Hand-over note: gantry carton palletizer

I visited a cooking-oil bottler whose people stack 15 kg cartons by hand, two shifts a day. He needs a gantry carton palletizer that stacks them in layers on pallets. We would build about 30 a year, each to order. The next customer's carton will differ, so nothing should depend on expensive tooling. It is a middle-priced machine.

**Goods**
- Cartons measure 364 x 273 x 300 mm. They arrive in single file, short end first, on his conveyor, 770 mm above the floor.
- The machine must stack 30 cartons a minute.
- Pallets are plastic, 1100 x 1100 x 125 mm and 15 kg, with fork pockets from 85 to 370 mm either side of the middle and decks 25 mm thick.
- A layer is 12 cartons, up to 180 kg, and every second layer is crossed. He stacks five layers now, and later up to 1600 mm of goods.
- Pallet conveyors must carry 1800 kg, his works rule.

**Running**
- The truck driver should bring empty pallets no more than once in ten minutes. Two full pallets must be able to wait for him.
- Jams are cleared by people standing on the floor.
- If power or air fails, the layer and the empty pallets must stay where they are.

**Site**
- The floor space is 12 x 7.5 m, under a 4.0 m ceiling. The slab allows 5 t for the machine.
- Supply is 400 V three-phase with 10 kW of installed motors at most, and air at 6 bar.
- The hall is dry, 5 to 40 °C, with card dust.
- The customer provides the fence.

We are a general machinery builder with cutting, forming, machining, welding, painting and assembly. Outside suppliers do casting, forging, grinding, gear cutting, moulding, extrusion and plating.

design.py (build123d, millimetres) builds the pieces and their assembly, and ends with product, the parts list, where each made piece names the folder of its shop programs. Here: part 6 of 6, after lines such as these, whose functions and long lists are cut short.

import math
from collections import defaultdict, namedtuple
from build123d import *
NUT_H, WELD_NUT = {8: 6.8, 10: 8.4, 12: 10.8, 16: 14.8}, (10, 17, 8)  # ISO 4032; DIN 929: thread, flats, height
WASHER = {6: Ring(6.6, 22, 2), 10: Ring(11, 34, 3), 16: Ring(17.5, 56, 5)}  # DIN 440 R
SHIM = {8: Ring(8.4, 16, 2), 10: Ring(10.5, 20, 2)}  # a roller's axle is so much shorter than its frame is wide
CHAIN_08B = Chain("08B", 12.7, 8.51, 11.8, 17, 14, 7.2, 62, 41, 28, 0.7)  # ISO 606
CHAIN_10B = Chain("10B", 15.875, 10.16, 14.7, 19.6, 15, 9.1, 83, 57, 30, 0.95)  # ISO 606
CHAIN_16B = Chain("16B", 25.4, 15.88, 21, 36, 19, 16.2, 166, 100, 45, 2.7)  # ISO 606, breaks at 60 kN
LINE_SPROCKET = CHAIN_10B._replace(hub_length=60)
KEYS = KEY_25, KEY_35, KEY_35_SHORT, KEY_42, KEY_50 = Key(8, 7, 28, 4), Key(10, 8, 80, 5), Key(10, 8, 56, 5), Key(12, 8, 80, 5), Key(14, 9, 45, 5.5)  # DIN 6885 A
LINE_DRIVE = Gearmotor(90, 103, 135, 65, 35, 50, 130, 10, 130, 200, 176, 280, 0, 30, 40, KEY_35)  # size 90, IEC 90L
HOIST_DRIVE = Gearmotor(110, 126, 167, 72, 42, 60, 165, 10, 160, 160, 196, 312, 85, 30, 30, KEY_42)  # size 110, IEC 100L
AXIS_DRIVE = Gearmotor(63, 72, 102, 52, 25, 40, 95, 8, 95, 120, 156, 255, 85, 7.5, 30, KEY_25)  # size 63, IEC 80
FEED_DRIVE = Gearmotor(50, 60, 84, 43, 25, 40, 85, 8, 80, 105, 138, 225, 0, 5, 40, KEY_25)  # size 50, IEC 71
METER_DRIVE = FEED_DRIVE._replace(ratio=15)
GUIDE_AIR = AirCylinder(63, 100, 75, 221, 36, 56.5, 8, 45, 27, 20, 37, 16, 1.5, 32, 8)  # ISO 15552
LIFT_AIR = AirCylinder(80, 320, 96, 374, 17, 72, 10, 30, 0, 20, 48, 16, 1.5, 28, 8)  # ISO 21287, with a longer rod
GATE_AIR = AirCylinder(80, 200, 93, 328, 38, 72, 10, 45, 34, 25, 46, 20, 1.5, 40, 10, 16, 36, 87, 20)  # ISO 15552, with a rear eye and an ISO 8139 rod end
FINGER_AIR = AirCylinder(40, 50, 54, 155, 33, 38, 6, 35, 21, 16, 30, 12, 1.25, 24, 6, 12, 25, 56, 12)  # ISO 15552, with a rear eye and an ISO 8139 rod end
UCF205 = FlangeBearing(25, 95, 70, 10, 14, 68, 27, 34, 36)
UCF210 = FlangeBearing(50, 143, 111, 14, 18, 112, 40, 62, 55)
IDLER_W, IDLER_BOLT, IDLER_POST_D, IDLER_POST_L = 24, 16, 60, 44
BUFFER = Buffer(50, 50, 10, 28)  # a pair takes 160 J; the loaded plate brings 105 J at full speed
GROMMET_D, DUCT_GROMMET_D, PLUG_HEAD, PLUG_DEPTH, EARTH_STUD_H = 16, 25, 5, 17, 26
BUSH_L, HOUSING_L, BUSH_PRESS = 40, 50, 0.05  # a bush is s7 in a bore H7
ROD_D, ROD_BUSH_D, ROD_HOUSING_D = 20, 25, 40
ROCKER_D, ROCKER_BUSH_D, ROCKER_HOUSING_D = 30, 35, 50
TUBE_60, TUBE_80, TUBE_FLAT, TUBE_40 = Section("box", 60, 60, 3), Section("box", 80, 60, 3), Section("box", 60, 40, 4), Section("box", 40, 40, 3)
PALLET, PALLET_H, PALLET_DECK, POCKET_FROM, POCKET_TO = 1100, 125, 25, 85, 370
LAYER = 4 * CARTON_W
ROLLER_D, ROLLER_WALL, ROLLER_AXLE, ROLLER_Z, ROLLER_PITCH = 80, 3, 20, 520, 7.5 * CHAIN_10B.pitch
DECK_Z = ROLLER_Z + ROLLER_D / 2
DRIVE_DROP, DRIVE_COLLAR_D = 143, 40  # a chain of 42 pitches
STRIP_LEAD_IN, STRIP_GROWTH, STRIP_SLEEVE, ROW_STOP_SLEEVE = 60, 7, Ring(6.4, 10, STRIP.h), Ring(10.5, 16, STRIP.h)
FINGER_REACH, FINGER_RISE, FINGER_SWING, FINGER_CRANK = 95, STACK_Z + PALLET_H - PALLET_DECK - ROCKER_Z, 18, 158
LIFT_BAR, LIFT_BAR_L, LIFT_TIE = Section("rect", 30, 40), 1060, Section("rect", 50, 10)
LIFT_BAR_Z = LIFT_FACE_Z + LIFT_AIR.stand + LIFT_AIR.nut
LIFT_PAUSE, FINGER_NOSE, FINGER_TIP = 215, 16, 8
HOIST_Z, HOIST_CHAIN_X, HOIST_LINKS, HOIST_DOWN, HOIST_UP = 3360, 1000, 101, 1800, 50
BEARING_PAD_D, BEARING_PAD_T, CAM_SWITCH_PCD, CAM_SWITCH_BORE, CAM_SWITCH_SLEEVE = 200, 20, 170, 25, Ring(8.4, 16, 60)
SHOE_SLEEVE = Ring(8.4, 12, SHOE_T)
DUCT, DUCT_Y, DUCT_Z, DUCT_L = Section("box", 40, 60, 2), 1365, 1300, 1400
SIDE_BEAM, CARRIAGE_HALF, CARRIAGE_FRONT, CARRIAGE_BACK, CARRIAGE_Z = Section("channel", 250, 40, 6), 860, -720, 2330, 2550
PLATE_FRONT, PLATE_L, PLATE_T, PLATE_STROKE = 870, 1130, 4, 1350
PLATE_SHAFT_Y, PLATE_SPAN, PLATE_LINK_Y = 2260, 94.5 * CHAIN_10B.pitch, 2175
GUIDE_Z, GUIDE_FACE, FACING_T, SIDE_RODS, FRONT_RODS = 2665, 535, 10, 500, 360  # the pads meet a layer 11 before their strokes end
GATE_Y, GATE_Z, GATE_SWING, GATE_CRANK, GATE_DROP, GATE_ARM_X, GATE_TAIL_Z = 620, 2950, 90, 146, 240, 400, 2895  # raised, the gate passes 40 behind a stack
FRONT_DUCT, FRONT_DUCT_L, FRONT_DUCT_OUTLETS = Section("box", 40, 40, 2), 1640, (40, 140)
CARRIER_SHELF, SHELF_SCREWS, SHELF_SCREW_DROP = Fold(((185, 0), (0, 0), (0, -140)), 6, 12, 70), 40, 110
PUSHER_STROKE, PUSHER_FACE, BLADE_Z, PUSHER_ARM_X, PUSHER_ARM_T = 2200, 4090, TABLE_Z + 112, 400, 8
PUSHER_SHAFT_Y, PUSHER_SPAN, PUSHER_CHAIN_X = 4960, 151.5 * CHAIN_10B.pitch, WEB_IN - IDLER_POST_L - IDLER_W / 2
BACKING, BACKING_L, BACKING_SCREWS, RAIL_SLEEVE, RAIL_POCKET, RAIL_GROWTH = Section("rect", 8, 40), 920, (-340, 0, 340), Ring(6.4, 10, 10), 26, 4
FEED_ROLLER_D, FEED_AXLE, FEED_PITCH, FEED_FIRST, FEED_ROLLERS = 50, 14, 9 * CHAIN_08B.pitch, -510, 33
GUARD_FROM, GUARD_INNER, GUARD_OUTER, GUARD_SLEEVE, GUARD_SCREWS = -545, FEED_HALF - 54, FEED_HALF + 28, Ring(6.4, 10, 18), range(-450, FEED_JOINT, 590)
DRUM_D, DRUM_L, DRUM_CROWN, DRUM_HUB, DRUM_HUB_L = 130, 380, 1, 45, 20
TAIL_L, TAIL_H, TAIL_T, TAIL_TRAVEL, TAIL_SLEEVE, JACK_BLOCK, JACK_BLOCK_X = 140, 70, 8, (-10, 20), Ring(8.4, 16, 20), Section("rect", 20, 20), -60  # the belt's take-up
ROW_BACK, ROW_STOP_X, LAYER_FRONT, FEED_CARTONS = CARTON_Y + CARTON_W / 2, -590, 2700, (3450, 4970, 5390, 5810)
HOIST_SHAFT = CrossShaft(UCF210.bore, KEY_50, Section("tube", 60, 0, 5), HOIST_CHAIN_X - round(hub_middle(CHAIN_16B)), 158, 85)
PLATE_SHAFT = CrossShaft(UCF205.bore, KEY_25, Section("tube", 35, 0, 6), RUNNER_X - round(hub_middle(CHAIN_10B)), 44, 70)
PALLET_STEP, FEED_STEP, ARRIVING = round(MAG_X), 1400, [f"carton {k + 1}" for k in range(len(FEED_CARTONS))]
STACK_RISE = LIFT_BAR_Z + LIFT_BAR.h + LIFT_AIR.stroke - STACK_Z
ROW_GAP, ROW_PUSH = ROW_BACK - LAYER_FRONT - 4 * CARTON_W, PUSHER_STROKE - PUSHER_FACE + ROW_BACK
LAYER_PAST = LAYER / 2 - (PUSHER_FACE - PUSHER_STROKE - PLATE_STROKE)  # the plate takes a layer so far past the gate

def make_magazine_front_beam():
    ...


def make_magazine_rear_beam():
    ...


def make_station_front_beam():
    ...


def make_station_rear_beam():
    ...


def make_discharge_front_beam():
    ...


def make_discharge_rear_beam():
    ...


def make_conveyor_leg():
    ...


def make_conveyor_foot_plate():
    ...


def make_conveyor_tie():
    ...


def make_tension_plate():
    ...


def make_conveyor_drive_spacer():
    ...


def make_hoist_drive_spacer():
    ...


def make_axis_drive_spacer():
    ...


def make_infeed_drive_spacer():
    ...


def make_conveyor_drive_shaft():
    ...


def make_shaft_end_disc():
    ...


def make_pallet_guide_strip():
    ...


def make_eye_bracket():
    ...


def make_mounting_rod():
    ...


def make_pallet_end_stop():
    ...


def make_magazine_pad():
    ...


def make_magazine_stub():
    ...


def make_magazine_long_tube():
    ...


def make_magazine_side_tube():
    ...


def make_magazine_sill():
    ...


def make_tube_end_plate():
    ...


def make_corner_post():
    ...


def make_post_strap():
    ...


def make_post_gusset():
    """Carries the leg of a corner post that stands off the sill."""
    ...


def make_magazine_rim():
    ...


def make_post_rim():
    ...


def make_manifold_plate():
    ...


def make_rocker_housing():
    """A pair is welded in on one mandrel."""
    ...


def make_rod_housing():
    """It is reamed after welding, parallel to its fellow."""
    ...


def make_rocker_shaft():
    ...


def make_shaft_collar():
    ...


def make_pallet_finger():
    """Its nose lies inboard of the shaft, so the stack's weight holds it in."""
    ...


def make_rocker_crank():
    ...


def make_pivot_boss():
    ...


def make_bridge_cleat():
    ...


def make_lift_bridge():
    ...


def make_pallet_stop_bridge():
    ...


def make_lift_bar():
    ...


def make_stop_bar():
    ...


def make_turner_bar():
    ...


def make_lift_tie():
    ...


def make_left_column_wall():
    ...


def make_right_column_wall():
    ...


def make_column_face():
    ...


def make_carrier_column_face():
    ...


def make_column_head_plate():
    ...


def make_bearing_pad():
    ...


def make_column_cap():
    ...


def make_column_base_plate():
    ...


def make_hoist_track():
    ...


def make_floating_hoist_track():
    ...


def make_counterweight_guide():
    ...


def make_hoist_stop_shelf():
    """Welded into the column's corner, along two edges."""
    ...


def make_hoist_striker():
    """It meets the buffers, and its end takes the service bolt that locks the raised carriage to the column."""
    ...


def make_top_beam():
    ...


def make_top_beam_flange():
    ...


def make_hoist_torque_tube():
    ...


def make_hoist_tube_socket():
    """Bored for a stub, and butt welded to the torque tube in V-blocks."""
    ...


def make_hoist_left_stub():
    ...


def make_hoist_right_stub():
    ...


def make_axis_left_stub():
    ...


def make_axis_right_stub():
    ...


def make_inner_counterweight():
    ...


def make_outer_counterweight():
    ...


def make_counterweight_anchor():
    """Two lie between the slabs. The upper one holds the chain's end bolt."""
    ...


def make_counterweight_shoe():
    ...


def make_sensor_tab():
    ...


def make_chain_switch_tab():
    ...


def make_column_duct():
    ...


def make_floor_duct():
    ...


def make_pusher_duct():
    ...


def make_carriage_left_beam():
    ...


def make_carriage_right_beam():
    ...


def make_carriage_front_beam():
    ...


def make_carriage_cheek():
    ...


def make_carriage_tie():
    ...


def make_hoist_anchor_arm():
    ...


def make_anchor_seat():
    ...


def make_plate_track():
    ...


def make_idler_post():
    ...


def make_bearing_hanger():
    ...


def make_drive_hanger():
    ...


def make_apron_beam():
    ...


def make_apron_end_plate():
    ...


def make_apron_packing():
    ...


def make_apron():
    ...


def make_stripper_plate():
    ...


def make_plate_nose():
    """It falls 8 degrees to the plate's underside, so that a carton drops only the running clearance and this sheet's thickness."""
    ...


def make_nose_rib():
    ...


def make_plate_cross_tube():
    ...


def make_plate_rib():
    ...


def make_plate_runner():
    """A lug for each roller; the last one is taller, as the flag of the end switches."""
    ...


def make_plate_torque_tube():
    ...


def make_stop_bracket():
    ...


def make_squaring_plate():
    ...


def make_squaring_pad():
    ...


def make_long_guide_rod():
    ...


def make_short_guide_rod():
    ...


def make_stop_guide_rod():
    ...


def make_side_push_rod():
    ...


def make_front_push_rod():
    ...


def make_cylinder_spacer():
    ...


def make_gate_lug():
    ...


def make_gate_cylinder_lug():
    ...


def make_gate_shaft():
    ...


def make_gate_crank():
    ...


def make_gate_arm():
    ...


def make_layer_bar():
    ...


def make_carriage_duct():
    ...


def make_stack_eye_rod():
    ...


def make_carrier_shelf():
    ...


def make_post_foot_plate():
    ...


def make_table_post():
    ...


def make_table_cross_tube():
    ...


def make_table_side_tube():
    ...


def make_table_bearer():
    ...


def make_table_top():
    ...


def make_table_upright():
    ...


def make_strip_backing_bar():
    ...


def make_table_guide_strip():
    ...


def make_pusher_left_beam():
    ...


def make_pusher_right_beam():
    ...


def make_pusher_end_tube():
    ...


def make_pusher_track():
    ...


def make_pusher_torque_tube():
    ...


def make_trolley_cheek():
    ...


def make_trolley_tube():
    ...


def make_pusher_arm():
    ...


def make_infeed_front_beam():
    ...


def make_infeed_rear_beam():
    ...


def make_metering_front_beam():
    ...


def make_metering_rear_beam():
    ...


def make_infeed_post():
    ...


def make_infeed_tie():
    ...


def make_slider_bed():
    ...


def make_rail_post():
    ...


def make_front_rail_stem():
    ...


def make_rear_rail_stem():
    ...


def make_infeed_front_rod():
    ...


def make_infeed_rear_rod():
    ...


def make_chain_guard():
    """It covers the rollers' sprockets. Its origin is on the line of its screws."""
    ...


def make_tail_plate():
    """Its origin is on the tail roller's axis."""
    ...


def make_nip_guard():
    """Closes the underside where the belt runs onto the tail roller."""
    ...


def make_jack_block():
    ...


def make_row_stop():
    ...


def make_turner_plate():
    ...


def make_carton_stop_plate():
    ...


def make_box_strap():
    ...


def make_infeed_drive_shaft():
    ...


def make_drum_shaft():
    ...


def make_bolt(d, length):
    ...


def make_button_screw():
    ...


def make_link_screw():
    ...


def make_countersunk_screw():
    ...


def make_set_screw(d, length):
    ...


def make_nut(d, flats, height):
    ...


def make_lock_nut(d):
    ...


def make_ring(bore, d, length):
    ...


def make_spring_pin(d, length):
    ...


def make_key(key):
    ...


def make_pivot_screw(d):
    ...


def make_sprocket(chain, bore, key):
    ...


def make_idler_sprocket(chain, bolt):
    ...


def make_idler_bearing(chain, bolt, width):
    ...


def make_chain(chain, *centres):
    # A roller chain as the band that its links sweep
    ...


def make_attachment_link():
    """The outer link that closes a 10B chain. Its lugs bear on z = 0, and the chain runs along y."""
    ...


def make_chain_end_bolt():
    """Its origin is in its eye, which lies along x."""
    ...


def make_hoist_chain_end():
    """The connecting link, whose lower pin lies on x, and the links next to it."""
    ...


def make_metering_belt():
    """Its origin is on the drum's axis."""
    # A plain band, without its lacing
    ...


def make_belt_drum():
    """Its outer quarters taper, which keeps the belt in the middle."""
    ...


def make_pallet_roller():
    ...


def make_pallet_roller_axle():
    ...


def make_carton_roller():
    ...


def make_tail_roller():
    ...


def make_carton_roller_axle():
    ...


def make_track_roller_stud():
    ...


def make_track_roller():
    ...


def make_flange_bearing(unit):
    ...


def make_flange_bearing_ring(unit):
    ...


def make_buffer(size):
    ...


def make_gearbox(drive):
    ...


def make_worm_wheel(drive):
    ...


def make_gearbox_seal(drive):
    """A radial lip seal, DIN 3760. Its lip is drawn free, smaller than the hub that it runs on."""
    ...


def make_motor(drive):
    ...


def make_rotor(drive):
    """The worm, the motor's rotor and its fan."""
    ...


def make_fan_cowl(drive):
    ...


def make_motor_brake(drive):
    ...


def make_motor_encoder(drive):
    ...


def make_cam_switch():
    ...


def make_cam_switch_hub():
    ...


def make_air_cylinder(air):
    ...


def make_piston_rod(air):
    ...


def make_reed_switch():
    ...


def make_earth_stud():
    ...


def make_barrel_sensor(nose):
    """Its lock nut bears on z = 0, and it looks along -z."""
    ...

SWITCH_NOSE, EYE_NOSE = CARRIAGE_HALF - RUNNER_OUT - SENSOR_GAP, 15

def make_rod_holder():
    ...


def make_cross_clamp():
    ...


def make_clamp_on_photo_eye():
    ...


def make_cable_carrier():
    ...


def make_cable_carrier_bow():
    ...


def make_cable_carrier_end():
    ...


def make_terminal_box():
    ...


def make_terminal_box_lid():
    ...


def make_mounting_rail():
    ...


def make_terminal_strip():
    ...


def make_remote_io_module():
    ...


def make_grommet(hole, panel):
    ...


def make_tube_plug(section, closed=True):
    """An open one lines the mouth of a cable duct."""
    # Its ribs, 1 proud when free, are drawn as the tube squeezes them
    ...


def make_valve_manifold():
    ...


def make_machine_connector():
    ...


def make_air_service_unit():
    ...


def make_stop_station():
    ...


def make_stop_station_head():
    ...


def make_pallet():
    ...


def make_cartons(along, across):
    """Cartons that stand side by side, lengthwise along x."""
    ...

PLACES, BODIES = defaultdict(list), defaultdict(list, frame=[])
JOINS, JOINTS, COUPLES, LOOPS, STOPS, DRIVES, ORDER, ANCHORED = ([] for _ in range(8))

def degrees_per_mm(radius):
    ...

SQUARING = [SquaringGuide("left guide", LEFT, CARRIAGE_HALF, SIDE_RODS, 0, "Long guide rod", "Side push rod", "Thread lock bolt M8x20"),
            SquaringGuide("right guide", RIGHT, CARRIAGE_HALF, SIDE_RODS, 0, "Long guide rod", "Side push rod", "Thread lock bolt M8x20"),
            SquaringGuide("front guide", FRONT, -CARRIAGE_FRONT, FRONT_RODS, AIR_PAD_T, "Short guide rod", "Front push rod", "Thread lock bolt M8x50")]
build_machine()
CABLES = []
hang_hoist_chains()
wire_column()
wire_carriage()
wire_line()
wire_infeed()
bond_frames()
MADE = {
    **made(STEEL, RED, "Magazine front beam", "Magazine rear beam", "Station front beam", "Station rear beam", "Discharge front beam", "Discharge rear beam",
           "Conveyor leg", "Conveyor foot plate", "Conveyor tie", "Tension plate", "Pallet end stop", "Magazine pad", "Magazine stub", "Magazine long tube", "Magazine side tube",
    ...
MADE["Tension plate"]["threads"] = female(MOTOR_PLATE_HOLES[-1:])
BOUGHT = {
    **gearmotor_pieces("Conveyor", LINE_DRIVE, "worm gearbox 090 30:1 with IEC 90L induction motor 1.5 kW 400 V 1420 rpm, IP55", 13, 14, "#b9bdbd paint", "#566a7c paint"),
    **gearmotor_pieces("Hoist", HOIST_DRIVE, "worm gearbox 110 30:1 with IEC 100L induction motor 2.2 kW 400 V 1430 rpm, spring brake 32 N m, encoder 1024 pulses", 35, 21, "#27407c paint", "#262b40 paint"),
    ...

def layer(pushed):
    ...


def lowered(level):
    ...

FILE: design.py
def lift(stroke):
    rise = stroke - LIFT_AIR.stroke + STACK_RISE
    return {"magazine lift": stroke, "next pallet": rise, "pallet stack": max(0, -rise - PALLET_H)}


def guides(opening):
    return {**{guide.name: GUIDE_AIR.stroke if opening else LAYER / 2 - GUIDE_FACE for guide in SQUARING}, "gate": (1 - opening) * GATE_SWING}


def fingers(angle):
    return {"left fingers": angle, "right fingers": angle}


def pallets(travel):
    turn = travel * degrees_per_mm(ROLLER_D / 2)
    return {"load": travel, "empty pallet": travel, "discharge conveyor": turn, "station conveyor": turn, "magazine conveyor": -turn}


FEEDING = {"row rollers": -FEED_STEP * degrees_per_mm(FEED_ROLLER_D / 2), "metering belt": -FEED_STEP * degrees_per_mm(DRUM_D / 2), **dict.fromkeys(ARRIVING, FEED_STEP)}
SHOW = [{"move": move, "seconds": seconds} for seconds, move in (
    (1.3, {**pallets(0.7 * PALLET_STEP), **guides(1)}),
    (0.7, {**pallets(PALLET_STEP), "pallet stop": GUIDE_AIR.stroke}),
    (1.6, {"hoist": -HOIST_DOWN, "carton stop": GUIDE_AIR.stroke, **lift(LIFT_AIR.stroke - STACK_RISE)}),
    (0.1, {"pusher": PUSHER_FACE - ROW_BACK, **lift(LIFT_AIR.stroke)}),
    (0.3, {"pusher": PUSHER_FACE - ROW_BACK + ROW_GAP, **layer(ROW_GAP), **fingers(FINGER_SWING)}),
    (1.3, {"pusher": PUSHER_STROKE, **layer(ROW_PUSH), **lift(LIFT_PAUSE)}),
    (0.1, lowered(CARRIAGE_Z - HOIST_DOWN)),
    (1.2, {"stripper plate": PLATE_STROKE, "pusher": 0, **layer(ROW_PUSH + PLATE_STROKE), **fingers(0)}),
    (0.5, {**guides(0), **layer(ROW_PUSH + PLATE_STROKE - LAYER_PAST), **lift(LIFT_AIR.stroke - PALLET_H - STACK_RISE), "carton stop": 0}),
    (1.2, {"stripper plate": 0, **lift(DECK_Z - LIFT_BAR_Z - LIFT_BAR.h), **FEEDING}),
    (0.2, {**lowered(DECK_Z + PALLET_H), "magazine lift": 0}),
    (0.4, {**guides(1), "carton turner": GUIDE_AIR.stroke}),
    (1.4, {"hoist": 0, "carton turner": 0}))]

if __name__ == "__main__":
    def placed(name, piece):
        return [place * piece for place in PLACES[name]]

    assembly = Compound(children=[
        *placed("Carriage front beam", make_carriage_front_beam()),  # Carriage front beam
        *placed("Carriage left beam", make_carriage_left_beam()),  # Carriage left beam
        *placed("Plate track", make_plate_track()),  # Plate track
        *placed("Carriage cheek", make_carriage_cheek()),  # Carriage cheek
        *placed("Hoist anchor arm", make_hoist_anchor_arm()),  # Hoist anchor arm
        *placed("Hoist striker", make_hoist_striker()),  # Hoist striker
        *placed("Drive hanger", make_drive_hanger()),  # Drive hanger
        *placed("Gate lug", make_gate_lug()),  # Gate lug
        *placed("Rocker housing", make_rocker_housing()),  # Rocker housing
        *placed("Carriage right beam", make_carriage_right_beam()),  # Carriage right beam
        *placed("Bearing hanger", make_bearing_hanger()),  # Bearing hanger
        *placed("Carriage tie", make_carriage_tie()),  # Carriage tie
        *placed("Earth stud", make_earth_stud()),  # Earth stud
        *placed("Gate cylinder lug", make_gate_cylinder_lug()),  # Gate cylinder lug
        *placed("Rod housing", make_rod_housing()),  # Rod housing
        *placed("Rod bush", make_ring(ROD_D + 0.08, ROD_BUSH_D + BUSH_PRESS, BUSH_L)),  # Rod bush
        *placed("Stop bracket", make_stop_bracket()),  # Stop bracket
        *placed("Rubber buffer", make_buffer(BUFFER)),  # Rubber buffer
        *placed("Lock nut M8", make_lock_nut(8)),  # Lock nut M8
        *placed("Lock nut M10", make_lock_nut(10)),  # Lock nut M10
        *placed("Lock nut M16", make_lock_nut(16)),  # Lock nut M16
        *placed("Thread lock bolt M8x16", make_bolt(8, 16)),  # Thread lock bolt M8x16
        *placed("Plate runner", make_plate_runner()),  # Plate runner
        *placed("Plate cross tube", make_plate_cross_tube()),  # Plate cross tube
        *placed("Plate rib", make_plate_rib()),  # Plate rib
        *placed("Stripper plate", make_stripper_plate()),  # Stripper plate
        *placed("Nose rib", make_nose_rib()),  # Nose rib
        *placed("Plate nose", make_plate_nose()),  # Plate nose
        *placed("Anchor seat", make_anchor_seat()),  # Anchor seat
        *placed("Track roller", make_track_roller()),  # Track roller
        *placed("Track roller stud", make_track_roller_stud()),  # Track roller stud
        *placed("Attachment link", make_attachment_link()),  # Attachment link
        *placed("Thread lock screw M5x12", make_link_screw()),  # Thread lock screw M5x12
        *placed("Thread lock bolt M8x40", make_bolt(8, 40)),  # Thread lock bolt M8x40
        *placed("Apron beam", make_apron_beam()),  # Apron beam
        *placed("Apron end plate", make_apron_end_plate()),  # Apron end plate
        *placed("Apron packing", make_apron_packing()),  # Apron packing
        *placed("Apron", make_apron()),  # Apron
        *placed("Thread lock bolt M10x20", make_bolt(10, 20)),  # Thread lock bolt M10x20
        *placed("Idler post", make_idler_post()),  # Idler post
        *placed("Large washer M16", make_ring(*WASHER[16])),  # Large washer M16
        *placed("Thread lock bolt M16x45", make_bolt(16, 45)),  # Thread lock bolt M16x45
        *placed("Axis drive spacer", make_axis_drive_spacer()),  # Axis drive spacer
        *placed("Axis gearbox", make_gearbox(AXIS_DRIVE)),  # Axis gearbox
        *placed("Axis worm wheel", make_worm_wheel(AXIS_DRIVE)),  # Axis worm wheel
        *placed("Axis motor", make_motor(AXIS_DRIVE)),  # Axis motor
        *placed("Axis rotor", make_rotor(AXIS_DRIVE)),  # Axis rotor
        *placed("Axis fan cowl", make_fan_cowl(AXIS_DRIVE)),  # Axis fan cowl
        *placed("Axis gearbox seal", make_gearbox_seal(AXIS_DRIVE)),  # Axis gearbox seal
        *placed("Axis motor brake", make_motor_brake(AXIS_DRIVE)),  # Axis motor brake
        *placed("Axis motor encoder", make_motor_encoder(AXIS_DRIVE)),  # Axis motor encoder
        *placed("Thread lock bolt M8x50", make_bolt(8, 50)),  # Thread lock bolt M8x50
        *placed("Axis sprocket", make_sprocket(CHAIN_10B, PLATE_SHAFT.d, KEY_25)),  # Axis sprocket
        *placed("Plate torque tube", make_plate_torque_tube()),  # Plate torque tube
        *placed("Axis left stub", make_axis_left_stub()),  # Axis left stub
        *placed("Key 8x7x28", make_key(KEY_25)),  # Key 8x7x28
        *placed("Spring pin 8x35", make_spring_pin(8, 35)),  # Spring pin 8x35
        *placed("Axis right stub", make_axis_right_stub()),  # Axis right stub
        *placed("Shaft bearing", make_flange_bearing(UCF205)),  # Shaft bearing
        *placed("Shaft bearing ring", make_flange_bearing_ring(UCF205)),  # Shaft bearing ring
        *placed("Thread lock bolt M10x25", make_bolt(10, 25)),  # Thread lock bolt M10x25
        *placed("Set screw M6x6", make_set_screw(6, 6)),  # Set screw M6x6
        *placed("Set screw M8x10", make_set_screw(8, 10)),  # Set screw M8x10
        *placed("Idler sprocket", make_idler_sprocket(CHAIN_10B, IDLER_BOLT)),  # Idler sprocket
        *placed("Idler bearing", make_idler_bearing(CHAIN_10B, IDLER_BOLT, IDLER_W)),  # Idler bearing
        *placed("Plate chain", make_chain(CHAIN_10B, (PLATE_SPAN, 0))),  # Plate chain
        *placed("Guide cylinder", make_air_cylinder(GUIDE_AIR)),  # Guide cylinder
        *placed("Guide piston rod", make_piston_rod(GUIDE_AIR)),  # Guide piston rod
        *placed("Thread lock bolt M8x20", make_bolt(8, 20)),  # Thread lock bolt M8x20
        *placed("Reed switch", make_reed_switch()),  # Reed switch
        *placed("Side push rod", make_side_push_rod()),  # Side push rod
        *placed("Long guide rod", make_long_guide_rod()),  # Long guide rod
        *placed("Squaring plate", make_squaring_plate()),  # Squaring plate
        *placed("Thread lock bolt M10x16", make_bolt(10, 16)),  # Thread lock bolt M10x16
        *placed("Squaring pad", make_squaring_pad()),  # Squaring pad
        *placed("Cylinder spacer", make_cylinder_spacer()),  # Cylinder spacer
        *placed("Front push rod", make_front_push_rod()),  # Front push rod
        *placed("Short guide rod", make_short_guide_rod()),  # Short guide rod
        *placed("Rocker bush", make_ring(ROCKER_D + 0.1, ROCKER_BUSH_D + BUSH_PRESS, BUSH_L)),  # Rocker bush
        *placed("Layer bar", make_layer_bar()),  # Layer bar
        *placed("Gate arm", make_gate_arm()),  # Gate arm
        *placed("Gate shaft", make_gate_shaft()),  # Gate shaft
        *placed("Shaft collar", make_shaft_collar()),  # Shaft collar
        *placed("Gate crank", make_gate_crank()),  # Gate crank
        *placed("Spring pin 8x45", make_spring_pin(8, 45)),  # Spring pin 8x45
        *placed("Spring pin 8x60", make_spring_pin(8, 60)),  # Spring pin 8x60
        *placed("Gate cylinder", make_air_cylinder(GATE_AIR)),  # Gate cylinder
        *placed("Gate piston rod", make_piston_rod(GATE_AIR)),  # Gate piston rod
        *placed("Shoulder screw 16x30", make_pivot_screw(16)),  # Shoulder screw 16x30
        *placed("Shoulder screw 20x30", make_pivot_screw(20)),  # Shoulder screw 20x30
        *placed("Chain end bolt", make_chain_end_bolt()),  # Chain end bolt
        *placed("Chain switch tab", make_chain_switch_tab()),  # Chain switch tab
        *placed("Proximity switch", make_barrel_sensor(SWITCH_NOSE)),  # Proximity switch
        *placed("Rod holder", make_rod_holder()),  # Rod holder
        *placed("Stack eye rod", make_stack_eye_rod()),  # Stack eye rod
        *placed("Clamp on photo eye", make_clamp_on_photo_eye()),  # Clamp on photo eye
        *placed("Carriage duct", make_carriage_duct()),  # Carriage duct
        *placed("Carriage duct grommet", make_tube_plug(FRONT_DUCT, closed=False)),  # Carriage duct grommet
        *placed("Hose grommet", make_grommet(DUCT_GROMMET_D, FRONT_DUCT.wall)),  # Hose grommet
        *placed("Button screw M6x10", make_button_screw()),  # Button screw M6x10
        *placed("Carrier shelf", make_carrier_shelf()),  # Carrier shelf
        *placed("Grommet", make_grommet(GROMMET_D, CARRIER_SHELF.t)),  # Grommet
        *placed("Thread lock bolt M6x12", make_bolt(6, 12)),  # Thread lock bolt M6x12
        *placed("Terminal box", make_terminal_box()),  # Terminal box
        *placed("Mounting rail", make_mounting_rail()),  # Mounting rail
        *placed("Terminal strip", make_terminal_strip()),  # Terminal strip
        *placed("Remote IO module", make_remote_io_module()),  # Remote IO module
        *placed("Terminal box lid", make_terminal_box_lid()),  # Terminal box lid
        *placed("Carriage manifold", make_valve_manifold()),  # Carriage manifold
        *placed("Valve manifold", make_valve_manifold()),  # Valve manifold
        *placed("Left column wall", make_left_column_wall()),  # Left column wall
        *placed("Counterweight guide", make_counterweight_guide()),  # Counterweight guide
        *placed("Bearing pad", make_bearing_pad()),  # Bearing pad
        *placed("Column face", make_column_face()),  # Column face
        *placed("Column base plate", make_column_base_plate()),  # Column base plate
        *placed("Column head plate", make_column_head_plate()),  # Column head plate
        *placed("Hoist stop shelf", make_hoist_stop_shelf()),  # Hoist stop shelf
        *placed("Hoist track", make_hoist_track()),  # Hoist track
        *placed("Floating hoist track", make_floating_hoist_track()),  # Floating hoist track
        *placed("Service bolt M20x50", make_bolt(20, 50)),  # Service bolt M20x50
        *placed("Outer counterweight", make_outer_counterweight()),  # Outer counterweight
        *placed("Counterweight anchor", make_counterweight_anchor()),  # Counterweight anchor
        *placed("Inner counterweight", make_inner_counterweight()),  # Inner counterweight
        *placed("Thread lock bolt M16x120", make_bolt(16, 120)),  # Thread lock bolt M16x120
        *placed("Counterweight shoe", make_counterweight_shoe()),  # Counterweight shoe
        *placed("Spacer sleeve 12x20", make_ring(*SHOE_SLEEVE)),  # Spacer sleeve 12x20
        *placed("Thread lock bolt M8x35", make_bolt(8, 35)),  # Thread lock bolt M8x35
        *placed("Hoist bearing", make_flange_bearing(UCF210)),  # Hoist bearing
        *placed("Hoist bearing ring", make_flange_bearing_ring(UCF210)),  # Hoist bearing ring
        *placed("Thread lock bolt M14x35", make_bolt(14, 35)),  # Thread lock bolt M14x35
        *placed("Right column wall", make_right_column_wall()),  # Right column wall
        *placed("Carrier column face", make_carrier_column_face()),  # Carrier column face
        *placed("Sensor tab", make_sensor_tab()),  # Sensor tab
        *placed("Top beam", make_top_beam()),  # Top beam
        *placed("Top beam flange", make_top_beam_flange()),  # Top beam flange
        *placed("Thread lock bolt M12x25", make_bolt(12, 25)),  # Thread lock bolt M12x25
        *placed("Hoist sprocket", make_sprocket(CHAIN_16B, HOIST_SHAFT.d, KEY_50)),  # Hoist sprocket
        *placed("Hoist torque tube", make_hoist_torque_tube()),  # Hoist torque tube
        *placed("Hoist tube socket", make_hoist_tube_socket()),  # Hoist tube socket
        *placed("Hoist left stub", make_hoist_left_stub()),  # Hoist left stub
        *placed("Key 14x9x45", make_key(KEY_50)),  # Key 14x9x45
        *placed("Hoist right stub", make_hoist_right_stub()),  # Hoist right stub
        *placed("Key 12x8x80", make_key(KEY_42)),  # Key 12x8x80
        *placed("Hoist drive spacer", make_hoist_drive_spacer()),  # Hoist drive spacer
        *placed("Hoist gearbox", make_gearbox(HOIST_DRIVE)),  # Hoist gearbox
        *placed("Hoist worm wheel", make_worm_wheel(HOIST_DRIVE)),  # Hoist worm wheel
        *placed("Hoist motor", make_motor(HOIST_DRIVE)),  # Hoist motor
        *placed("Hoist rotor", make_rotor(HOIST_DRIVE)),  # Hoist rotor
        *placed("Hoist fan cowl", make_fan_cowl(HOIST_DRIVE)),  # Hoist fan cowl
        *placed("Hoist gearbox seal", make_gearbox_seal(HOIST_DRIVE)),  # Hoist gearbox seal
        *placed("Hoist motor brake", make_motor_brake(HOIST_DRIVE)),  # Hoist motor brake
        *placed("Hoist motor encoder", make_motor_encoder(HOIST_DRIVE)),  # Hoist motor encoder
        *placed("Thread lock bolt M10x50", make_bolt(10, 50)),  # Thread lock bolt M10x50
        *placed("Spacer sleeve 16x60", make_ring(*CAM_SWITCH_SLEEVE)),  # Spacer sleeve 16x60
        *placed("Cam switch", make_cam_switch()),  # Cam switch
        *placed("Cam switch hub", make_cam_switch_hub()),  # Cam switch hub
        *placed("Thread lock bolt M8x80", make_bolt(8, 80)),  # Thread lock bolt M8x80
        *placed("Hoist chain end", make_hoist_chain_end()),  # Hoist chain end
        *placed("Column cap", make_column_cap()),  # Column cap
        *placed("Cable carrier", make_cable_carrier()),  # Cable carrier
        *placed("Cable carrier bow", make_cable_carrier_bow()),  # Cable carrier bow
        *placed("Cable carrier end", make_cable_carrier_end()),  # Cable carrier end
        *placed("Thread lock bolt M6x16", make_bolt(6, 16)),  # Thread lock bolt M6x16
        *placed("Column duct", make_column_duct()),  # Column duct
        *placed("Floor duct", make_floor_duct()),  # Floor duct
        *placed("Pusher duct", make_pusher_duct()),  # Pusher duct
        *placed("Column duct grommet", make_tube_plug(DUCT, closed=False)),  # Column duct grommet
        *placed("Machine connector", make_machine_connector()),  # Machine connector
        *placed("Air service unit", make_air_service_unit()),  # Air service unit
        *placed("Stop station", make_stop_station()),  # Stop station
        *placed("Stop station head", make_stop_station_head()),  # Stop station head
        *placed("Station front beam", make_station_front_beam()),  # Station front beam
        *placed("Station rear beam", make_station_rear_beam()),  # Station rear beam
        *placed("Conveyor leg", make_conveyor_leg()),  # Conveyor leg
        *placed("Conveyor foot plate", make_conveyor_foot_plate()),  # Conveyor foot plate
        *placed("Pallet stop bridge", make_pallet_stop_bridge()),  # Pallet stop bridge
        *placed("Pallet roller", make_pallet_roller()),  # Pallet roller
        *placed("Pallet roller axle", make_pallet_roller_axle()),  # Pallet roller axle
        *placed("Axle shim M10", make_ring(*SHIM[10])),  # Axle shim M10

        *placed("Stop bar", make_stop_bar()),  # Stop bar
        *placed("Stop guide rod", make_stop_guide_rod()),  # Stop guide rod
        *placed("Cross clamp", make_cross_clamp()),  # Cross clamp
        *placed("Mounting rod", make_mounting_rod()),  # Mounting rod
        *placed("Conveyor gearbox", make_gearbox(LINE_DRIVE)),  # Conveyor gearbox
        *placed("Conveyor worm wheel", make_worm_wheel(LINE_DRIVE)),  # Conveyor worm wheel
        *placed("Conveyor motor", make_motor(LINE_DRIVE)),  # Conveyor motor
        *placed("Conveyor rotor", make_rotor(LINE_DRIVE)),  # Conveyor rotor
        *placed("Conveyor fan cowl", make_fan_cowl(LINE_DRIVE)),  # Conveyor fan cowl
        *placed("Conveyor gearbox seal", make_gearbox_seal(LINE_DRIVE)),  # Conveyor gearbox seal
        *placed("Conveyor drive shaft", make_conveyor_drive_shaft()),  # Conveyor drive shaft
        *placed("Key 10x8x80", make_key(KEY_35)),  # Key 10x8x80
        *placed("Key 10x8x56", make_key(KEY_35_SHORT)),  # Key 10x8x56
        *placed("Shaft end disc", make_shaft_end_disc()),  # Shaft end disc
        *placed("Conveyor drive spacer", make_conveyor_drive_spacer()),  # Conveyor drive spacer
        *placed("Tension plate", make_tension_plate()),  # Tension plate
        *placed("Large washer M10", make_ring(*WASHER[10])),  # Large washer M10
        *placed("Thread lock bolt M10x70", make_bolt(10, 70)),  # Thread lock bolt M10x70
        *placed("Jack screw M12x60", make_bolt(12, 60)),  # Jack screw M12x60
        *placed("Lock nut M12", make_lock_nut(12)),  # Lock nut M12
        *placed("Conveyor sprocket", make_sprocket(LINE_SPROCKET, LINE_DRIVE.bore, KEY_35)),  # Conveyor sprocket
        *placed("Drive chain", make_chain(CHAIN_10B, (ROLLER_PITCH / 2, DRIVE_DROP), (-ROLLER_PITCH / 2, DRIVE_DROP))),  # Drive chain
        *placed("Roller chain loop", make_chain(CHAIN_10B, (ROLLER_PITCH, 0))),  # Roller chain loop
        *placed("Pallet guide strip", make_pallet_guide_strip()),  # Pallet guide strip
        *placed("Spacer sleeve 10x30", make_ring(*STRIP_SLEEVE)),  # Spacer sleeve 10x30
        *placed("Large washer M6", make_ring(*WASHER[6])),  # Large washer M6
        *placed("Thread lock bolt M6x40", make_bolt(6, 40)),  # Thread lock bolt M6x40
        *placed("Eye bracket", make_eye_bracket()),  # Eye bracket
        *placed("Photo eye", make_barrel_sensor(EYE_NOSE)),  # Photo eye
        *placed("Discharge front beam", make_discharge_front_beam()),  # Discharge front beam
        *placed("Discharge rear beam", make_discharge_rear_beam()),  # Discharge rear beam
        *placed("Conveyor tie", make_conveyor_tie()),  # Conveyor tie
        *placed("Pallet end stop", make_pallet_end_stop()),  # Pallet end stop
        *placed("Magazine front beam", make_magazine_front_beam()),  # Magazine front beam
        *placed("Magazine rear beam", make_magazine_rear_beam()),  # Magazine rear beam
        *placed("Pivot boss", make_pivot_boss()),  # Pivot boss
        *placed("Weld nut M10", make_nut(*WELD_NUT)),  # Weld nut M10
        *placed("Bridge cleat", make_bridge_cleat()),  # Bridge cleat
        *placed("Lift bridge", make_lift_bridge()),  # Lift bridge
        *placed("Lift cylinder", make_air_cylinder(LIFT_AIR)),  # Lift cylinder
        *placed("Lift piston rod", make_piston_rod(LIFT_AIR)),  # Lift piston rod
        *placed("Lift bar", make_lift_bar()),  # Lift bar
        *placed("Countersunk screw M10x55", make_countersunk_screw()),  # Countersunk screw M10x55
        *placed("Lift tie", make_lift_tie()),  # Lift tie
        *placed("Jack screw M12x160", make_bolt(12, 160)),  # Jack screw M12x160
        *placed("Magazine long tube", make_magazine_long_tube()),  # Magazine long tube
        *placed("Magazine side tube", make_magazine_side_tube()),  # Magazine side tube
        *placed("Magazine sill", make_magazine_sill()),  # Magazine sill
        *placed("Magazine stub", make_magazine_stub()),  # Magazine stub
        *placed("Magazine pad", make_magazine_pad()),  # Magazine pad
        *placed("Tube end plate", make_tube_end_plate()),  # Tube end plate
        *placed("Corner post", make_corner_post()),  # Corner post
        *placed("Post gusset", make_post_gusset()),  # Post gusset
        *placed("Post strap", make_post_strap()),  # Post strap
        *placed("Magazine rim", make_magazine_rim()),  # Magazine rim
        *placed("Post rim", make_post_rim()),  # Post rim
        *placed("Manifold plate", make_manifold_plate()),  # Manifold plate
        *placed("Pallet", make_pallet()),  # Pallet
        *placed("Pallet finger", make_pallet_finger()),  # Pallet finger
        *placed("Rocker shaft", make_rocker_shaft()),  # Rocker shaft
        *placed("Rocker crank", make_rocker_crank()),  # Rocker crank
        *placed("Magazine manifold", make_valve_manifold()),  # Magazine manifold
        *placed("Rocker cylinder", make_air_cylinder(FINGER_AIR)),  # Rocker cylinder
        *placed("Rocker piston rod", make_piston_rod(FINGER_AIR)),  # Rocker piston rod
        *placed("Shoulder screw 12x30", make_pivot_screw(12)),  # Shoulder screw 12x30
        *placed("Pusher left beam", make_pusher_left_beam()),  # Pusher left beam
        *placed("Pusher track", make_pusher_track()),  # Pusher track
        *placed("Table post", make_table_post()),  # Table post
        *placed("Post foot plate", make_post_foot_plate()),  # Post foot plate
        *placed("Table side tube", make_table_side_tube()),  # Table side tube
        *placed("Pusher right beam", make_pusher_right_beam()),  # Pusher right beam
        *placed("Table cross tube", make_table_cross_tube()),  # Table cross tube
        *placed("Table bearer", make_table_bearer()),  # Table bearer
        *placed("Table top", make_table_top()),  # Table top
        *placed("Pusher end tube", make_pusher_end_tube()),  # Pusher end tube
        *placed("Table upright", make_table_upright()),  # Table upright
        *placed("Table guide strip", make_table_guide_strip()),  # Table guide strip
        *placed("Strip backing bar", make_strip_backing_bar()),  # Strip backing bar
        *placed("Spacer sleeve 10x10", make_ring(*RAIL_SLEEVE)),  # Spacer sleeve 10x10
        *placed("Thread lock bolt M6x20", make_bolt(6, 20)),  # Thread lock bolt M6x20
        *placed("Tube plug 60", make_tube_plug(TUBE_60)),  # Tube plug 60
        *placed("Trolley cheek", make_trolley_cheek()),  # Trolley cheek
        *placed("Trolley tube", make_trolley_tube()),  # Trolley tube
        *placed("Pusher arm", make_pusher_arm()),  # Pusher arm
        *placed("Thread lock bolt M16x30", make_bolt(16, 30)),  # Thread lock bolt M16x30
        *placed("Pusher torque tube", make_pusher_torque_tube()),  # Pusher torque tube
        *placed("Thread lock bolt M10x30", make_bolt(10, 30)),  # Thread lock bolt M10x30
        *placed("Pusher chain", make_chain(CHAIN_10B, (PUSHER_SPAN, 0))),  # Pusher chain
        *placed("Infeed front beam", make_infeed_front_beam()),  # Infeed front beam
        *placed("Metering front beam", make_metering_front_beam()),  # Metering front beam
        *placed("Infeed rear beam", make_infeed_rear_beam()),  # Infeed rear beam
        *placed("Metering rear beam", make_metering_rear_beam()),  # Metering rear beam
        *placed("Infeed post", make_infeed_post()),  # Infeed post
        *placed("Infeed tie", make_infeed_tie()),  # Infeed tie
        *placed("Carton stop plate", make_carton_stop_plate()),  # Carton stop plate
        *placed("Slider bed", make_slider_bed()),  # Slider bed
        *placed("Rail post", make_rail_post()),  # Rail post
        *placed("Infeed front rod", make_infeed_front_rod()),  # Infeed front rod
        *placed("Tail plate", make_tail_plate()),  # Tail plate
        *placed("Jack block", make_jack_block()),  # Jack block
        *placed("Infeed rear rod", make_infeed_rear_rod()),  # Infeed rear rod
        *placed("Nip guard", make_nip_guard()),  # Nip guard
        *placed("Front rail stem", make_front_rail_stem()),  # Front rail stem
        *placed("Rear rail stem", make_rear_rail_stem()),  # Rear rail stem
        *placed("Chain guard", make_chain_guard()),  # Chain guard
        *placed("Spacer sleeve 10x18", make_ring(*GUARD_SLEEVE)),  # Spacer sleeve 10x18
        *placed("Thread lock bolt M6x25", make_bolt(6, 25)),  # Thread lock bolt M6x25
        *placed("Turner plate", make_turner_plate()),  # Turner plate
        *placed("Box strap", make_box_strap()),  # Box strap
        *placed("Turner bar", make_turner_bar()),  # Turner bar
        *placed("Carton roller", make_carton_roller()),  # Carton roller
        *placed("Carton roller axle", make_carton_roller_axle()),  # Carton roller axle
        *placed("Tail roller", make_tail_roller()),  # Tail roller
        *placed("Tail roller axle", make_carton_roller_axle()),  # Tail roller axle
        *placed("Axle shim M8", make_ring(*SHIM[8])),  # Axle shim M8
        *placed("Spacer sleeve 16x20", make_ring(*TAIL_SLEEVE)),  # Spacer sleeve 16x20
        *placed("Jack screw M8x80", make_bolt(8, 80)),  # Jack screw M8x80
        *placed("Infeed drive spacer", make_infeed_drive_spacer()),  # Infeed drive spacer
        *placed("Infeed gearbox", make_gearbox(FEED_DRIVE)),  # Infeed gearbox
        *placed("Infeed worm wheel", make_worm_wheel(FEED_DRIVE)),  # Infeed worm wheel
        *placed("Infeed motor", make_motor(FEED_DRIVE)),  # Infeed motor
        *placed("Infeed rotor", make_rotor(FEED_DRIVE)),  # Infeed rotor
        *placed("Infeed fan cowl", make_fan_cowl(FEED_DRIVE)),  # Infeed fan cowl
        *placed("Infeed gearbox seal", make_gearbox_seal(FEED_DRIVE)),  # Infeed gearbox seal
        *placed("Thread lock bolt M8x60", make_bolt(8, 60)),  # Thread lock bolt M8x60
        *placed("Infeed drive shaft", make_infeed_drive_shaft()),  # Infeed drive shaft
        *placed("Infeed sprocket", make_sprocket(CHAIN_08B, FEED_DRIVE.bore, KEY_25)),  # Infeed sprocket
        *placed("Infeed chain loop", make_chain(CHAIN_08B, (FEED_PITCH, 0))),  # Infeed chain loop
        *placed("Metering gearbox", make_gearbox(METER_DRIVE)),  # Metering gearbox
        *placed("Metering worm wheel", make_worm_wheel(METER_DRIVE)),  # Metering worm wheel
        *placed("Metering motor", make_motor(METER_DRIVE)),  # Metering motor
        *placed("Metering rotor", make_rotor(METER_DRIVE)),  # Metering rotor
        *placed("Metering fan cowl", make_fan_cowl(METER_DRIVE)),  # Metering fan cowl
        *placed("Metering gearbox seal", make_gearbox_seal(METER_DRIVE)),  # Metering gearbox seal
        *placed("Belt drum", make_belt_drum()),  # Belt drum
        *placed("Drum shaft", make_drum_shaft()),  # Drum shaft
        *placed("Metering belt", make_metering_belt()),  # Metering belt
        *placed("Row stop", make_row_stop()),  # Row stop
        *placed("Spacer sleeve 16x30", make_ring(*ROW_STOP_SLEEVE)),  # Spacer sleeve 16x30
        *placed("Carton layer", make_cartons(3, 4)),  # Carton layer
        *placed("Formed rows", make_cartons(3, 3)),  # Formed rows
        *placed("Carton row", make_cartons(3, 1)),  # Carton row
        *placed("Carton", make_cartons(1, 1)),  # Carton
    ])

    product = {
        "name": "Gantry carton palletizer",
        "yearly": 30,
        "pieces": {**MADE, **BOUGHT},
        "bodies": BODIES,
        "joins": JOINS,
        "joints": JOINTS,
        "stops": STOPS,
        "loops": LOOPS,
        "couples": COUPLES,
        "drives": DRIVES,
        "tools": [{"on": "Stripper plate-1", "at": [0, PLATE_STROKE, CARRIAGE_Z], "payload_kg": 180}],
        # Supply, all from the control cabinet through the machine connector on the right column:
        #   400 V three-phase with earth, fused 32 A behind the cabinet's main switch; each motor has its own breaker, inverter and output filter there, and cores of 1.5 mm2 (16 A).
        #   24 V DC for IO modules and sensors, fused 4 A. A second 24 V rail, fused 2 A, which the safety relay switches, feeds the modules' outputs and the dump valve.
        #   Both rails, the field bus and the hard-wired stop and limit circuits share the hybrid cables. 400 V brake circuits, 0.3 A each, fused 2 A, on fast rectifiers.
        #   Earth: a core in every power cable to each motor and box, and leads to the studs on columns, carriage, table and conveyors.
        #   Air at 6 bar, 250 l/min, from the works' main through the service unit to the three valve manifolds (hose 10, then 8 to the gate and the pallet stop and 6 to the other cylinders); the squeeze is regulated to suit the cartons.
        #   With their coils off the fingers are in and the stops up, and the valves of lift and gate vent both lines, so that the check valves shut and hold these cylinders where they are.
        #   The pressure switch in the carriage's manifold reports to the IO module there, and below 5.5 bar inverter 2 stops the plate.
        #   When the magazine's eye reports it empty, the lift waits at the top with the fingers open, so that a fresh stack is set on the lift.
        #   The hoist runs only while the pusher is clear of the carriage and the plate is home.
        #   The stack eye stands 35 above the plate's underside: the plate runs out only while it sees no load, and over cartons only once the hoist has risen 56 past where it lost them.
        # Two screened trunks 18G1.5 and a hybrid cable reach the main box; screened branches lead on to the line box, by the floor duct to the infeed box, and by the carrier to the carriage box.
        #   Hoist motor 2.2 kW (5 A, peak 11 A) and its brake: inverter 1 and its brake relay, screened 7G1.5 from the main box.
        #   Plate and pusher motors 1.1 kW (2.8 A, peak 6 A) and their brakes: inverters 2 and 3 and their brake relays, screened 7G1.5 from the carriage and infeed boxes.
        #   Each brake has a lead from the rectifier in its motor's terminal box.
        #   Three pallet conveyor motors 1.5 kW (3.5 A, peak 7 A): inverters 4 to 6, screened 4G1.5 from the line box.
        #   Row roller and metering belt motors 0.55 kW (1.6 A, peak 3.3 A): inverters 7 and 8, screened 4G1.5 from the infeed box.
        #   Three motor encoders: counter inputs of the IO module in the nearest box, screened 8 x 0.25.
        #   Valve coils (24 V, 2 W): outputs of the IO modules, on the switched rail, a multicore to each manifold.
        # Hard-wired to the cabinet, past the PLC and the field bus:
        #   Five stop buttons (column, magazine, discharge, table, infeed), 4 x 0.5 each, in series on both channels of the safety relay, with the cabinet's own button
        #   and terminals for the fence's door switches and light curtain. The relay takes the torque off all inverters, drops the brakes and cuts the switched rail, which vents the air.
        #   The hoist's cam switch, 8 x 0.25: two contacts open 5 past each end of the working stroke. They and the two slack chain switches take the torque off inverter 1 and drop its brake.
        #   The four limit switches of plate and pusher do the same, through relays, for inverters 2 and 3. From full speed the hoist then stops in 30 and the plate in 56.
        "cables": CABLES,
        "order": ORDER,
        "show": SHOW,
        "stands": False,
        "mounted": ANCHORED,  # shimmed level and anchored to the floor; the machine has no fence of its own, and needs the line's
        "carries": [{"on": ["Stripper plate-1"], "newtons": 1770}, {"on": [f"Pallet roller-{k}" for k in range(6, 15)], "newtons": 17700}],
        "tolerances": {"Rocker housing": {"features": [{"at": [0, 0, HOUSING_L / 2], "size": "H7"}]},
                       "together": [[tube, f"{kind} {word} stub"] for tube, kind in (("Hoist tube socket", "Hoist"), ("Plate torque tube", "Axis"), ("Pusher torque tube", "Axis")) for word in ("left", "right")]},
        "spec": {"grams": 3750000, "volts": 400, "watts": 10000},
    }
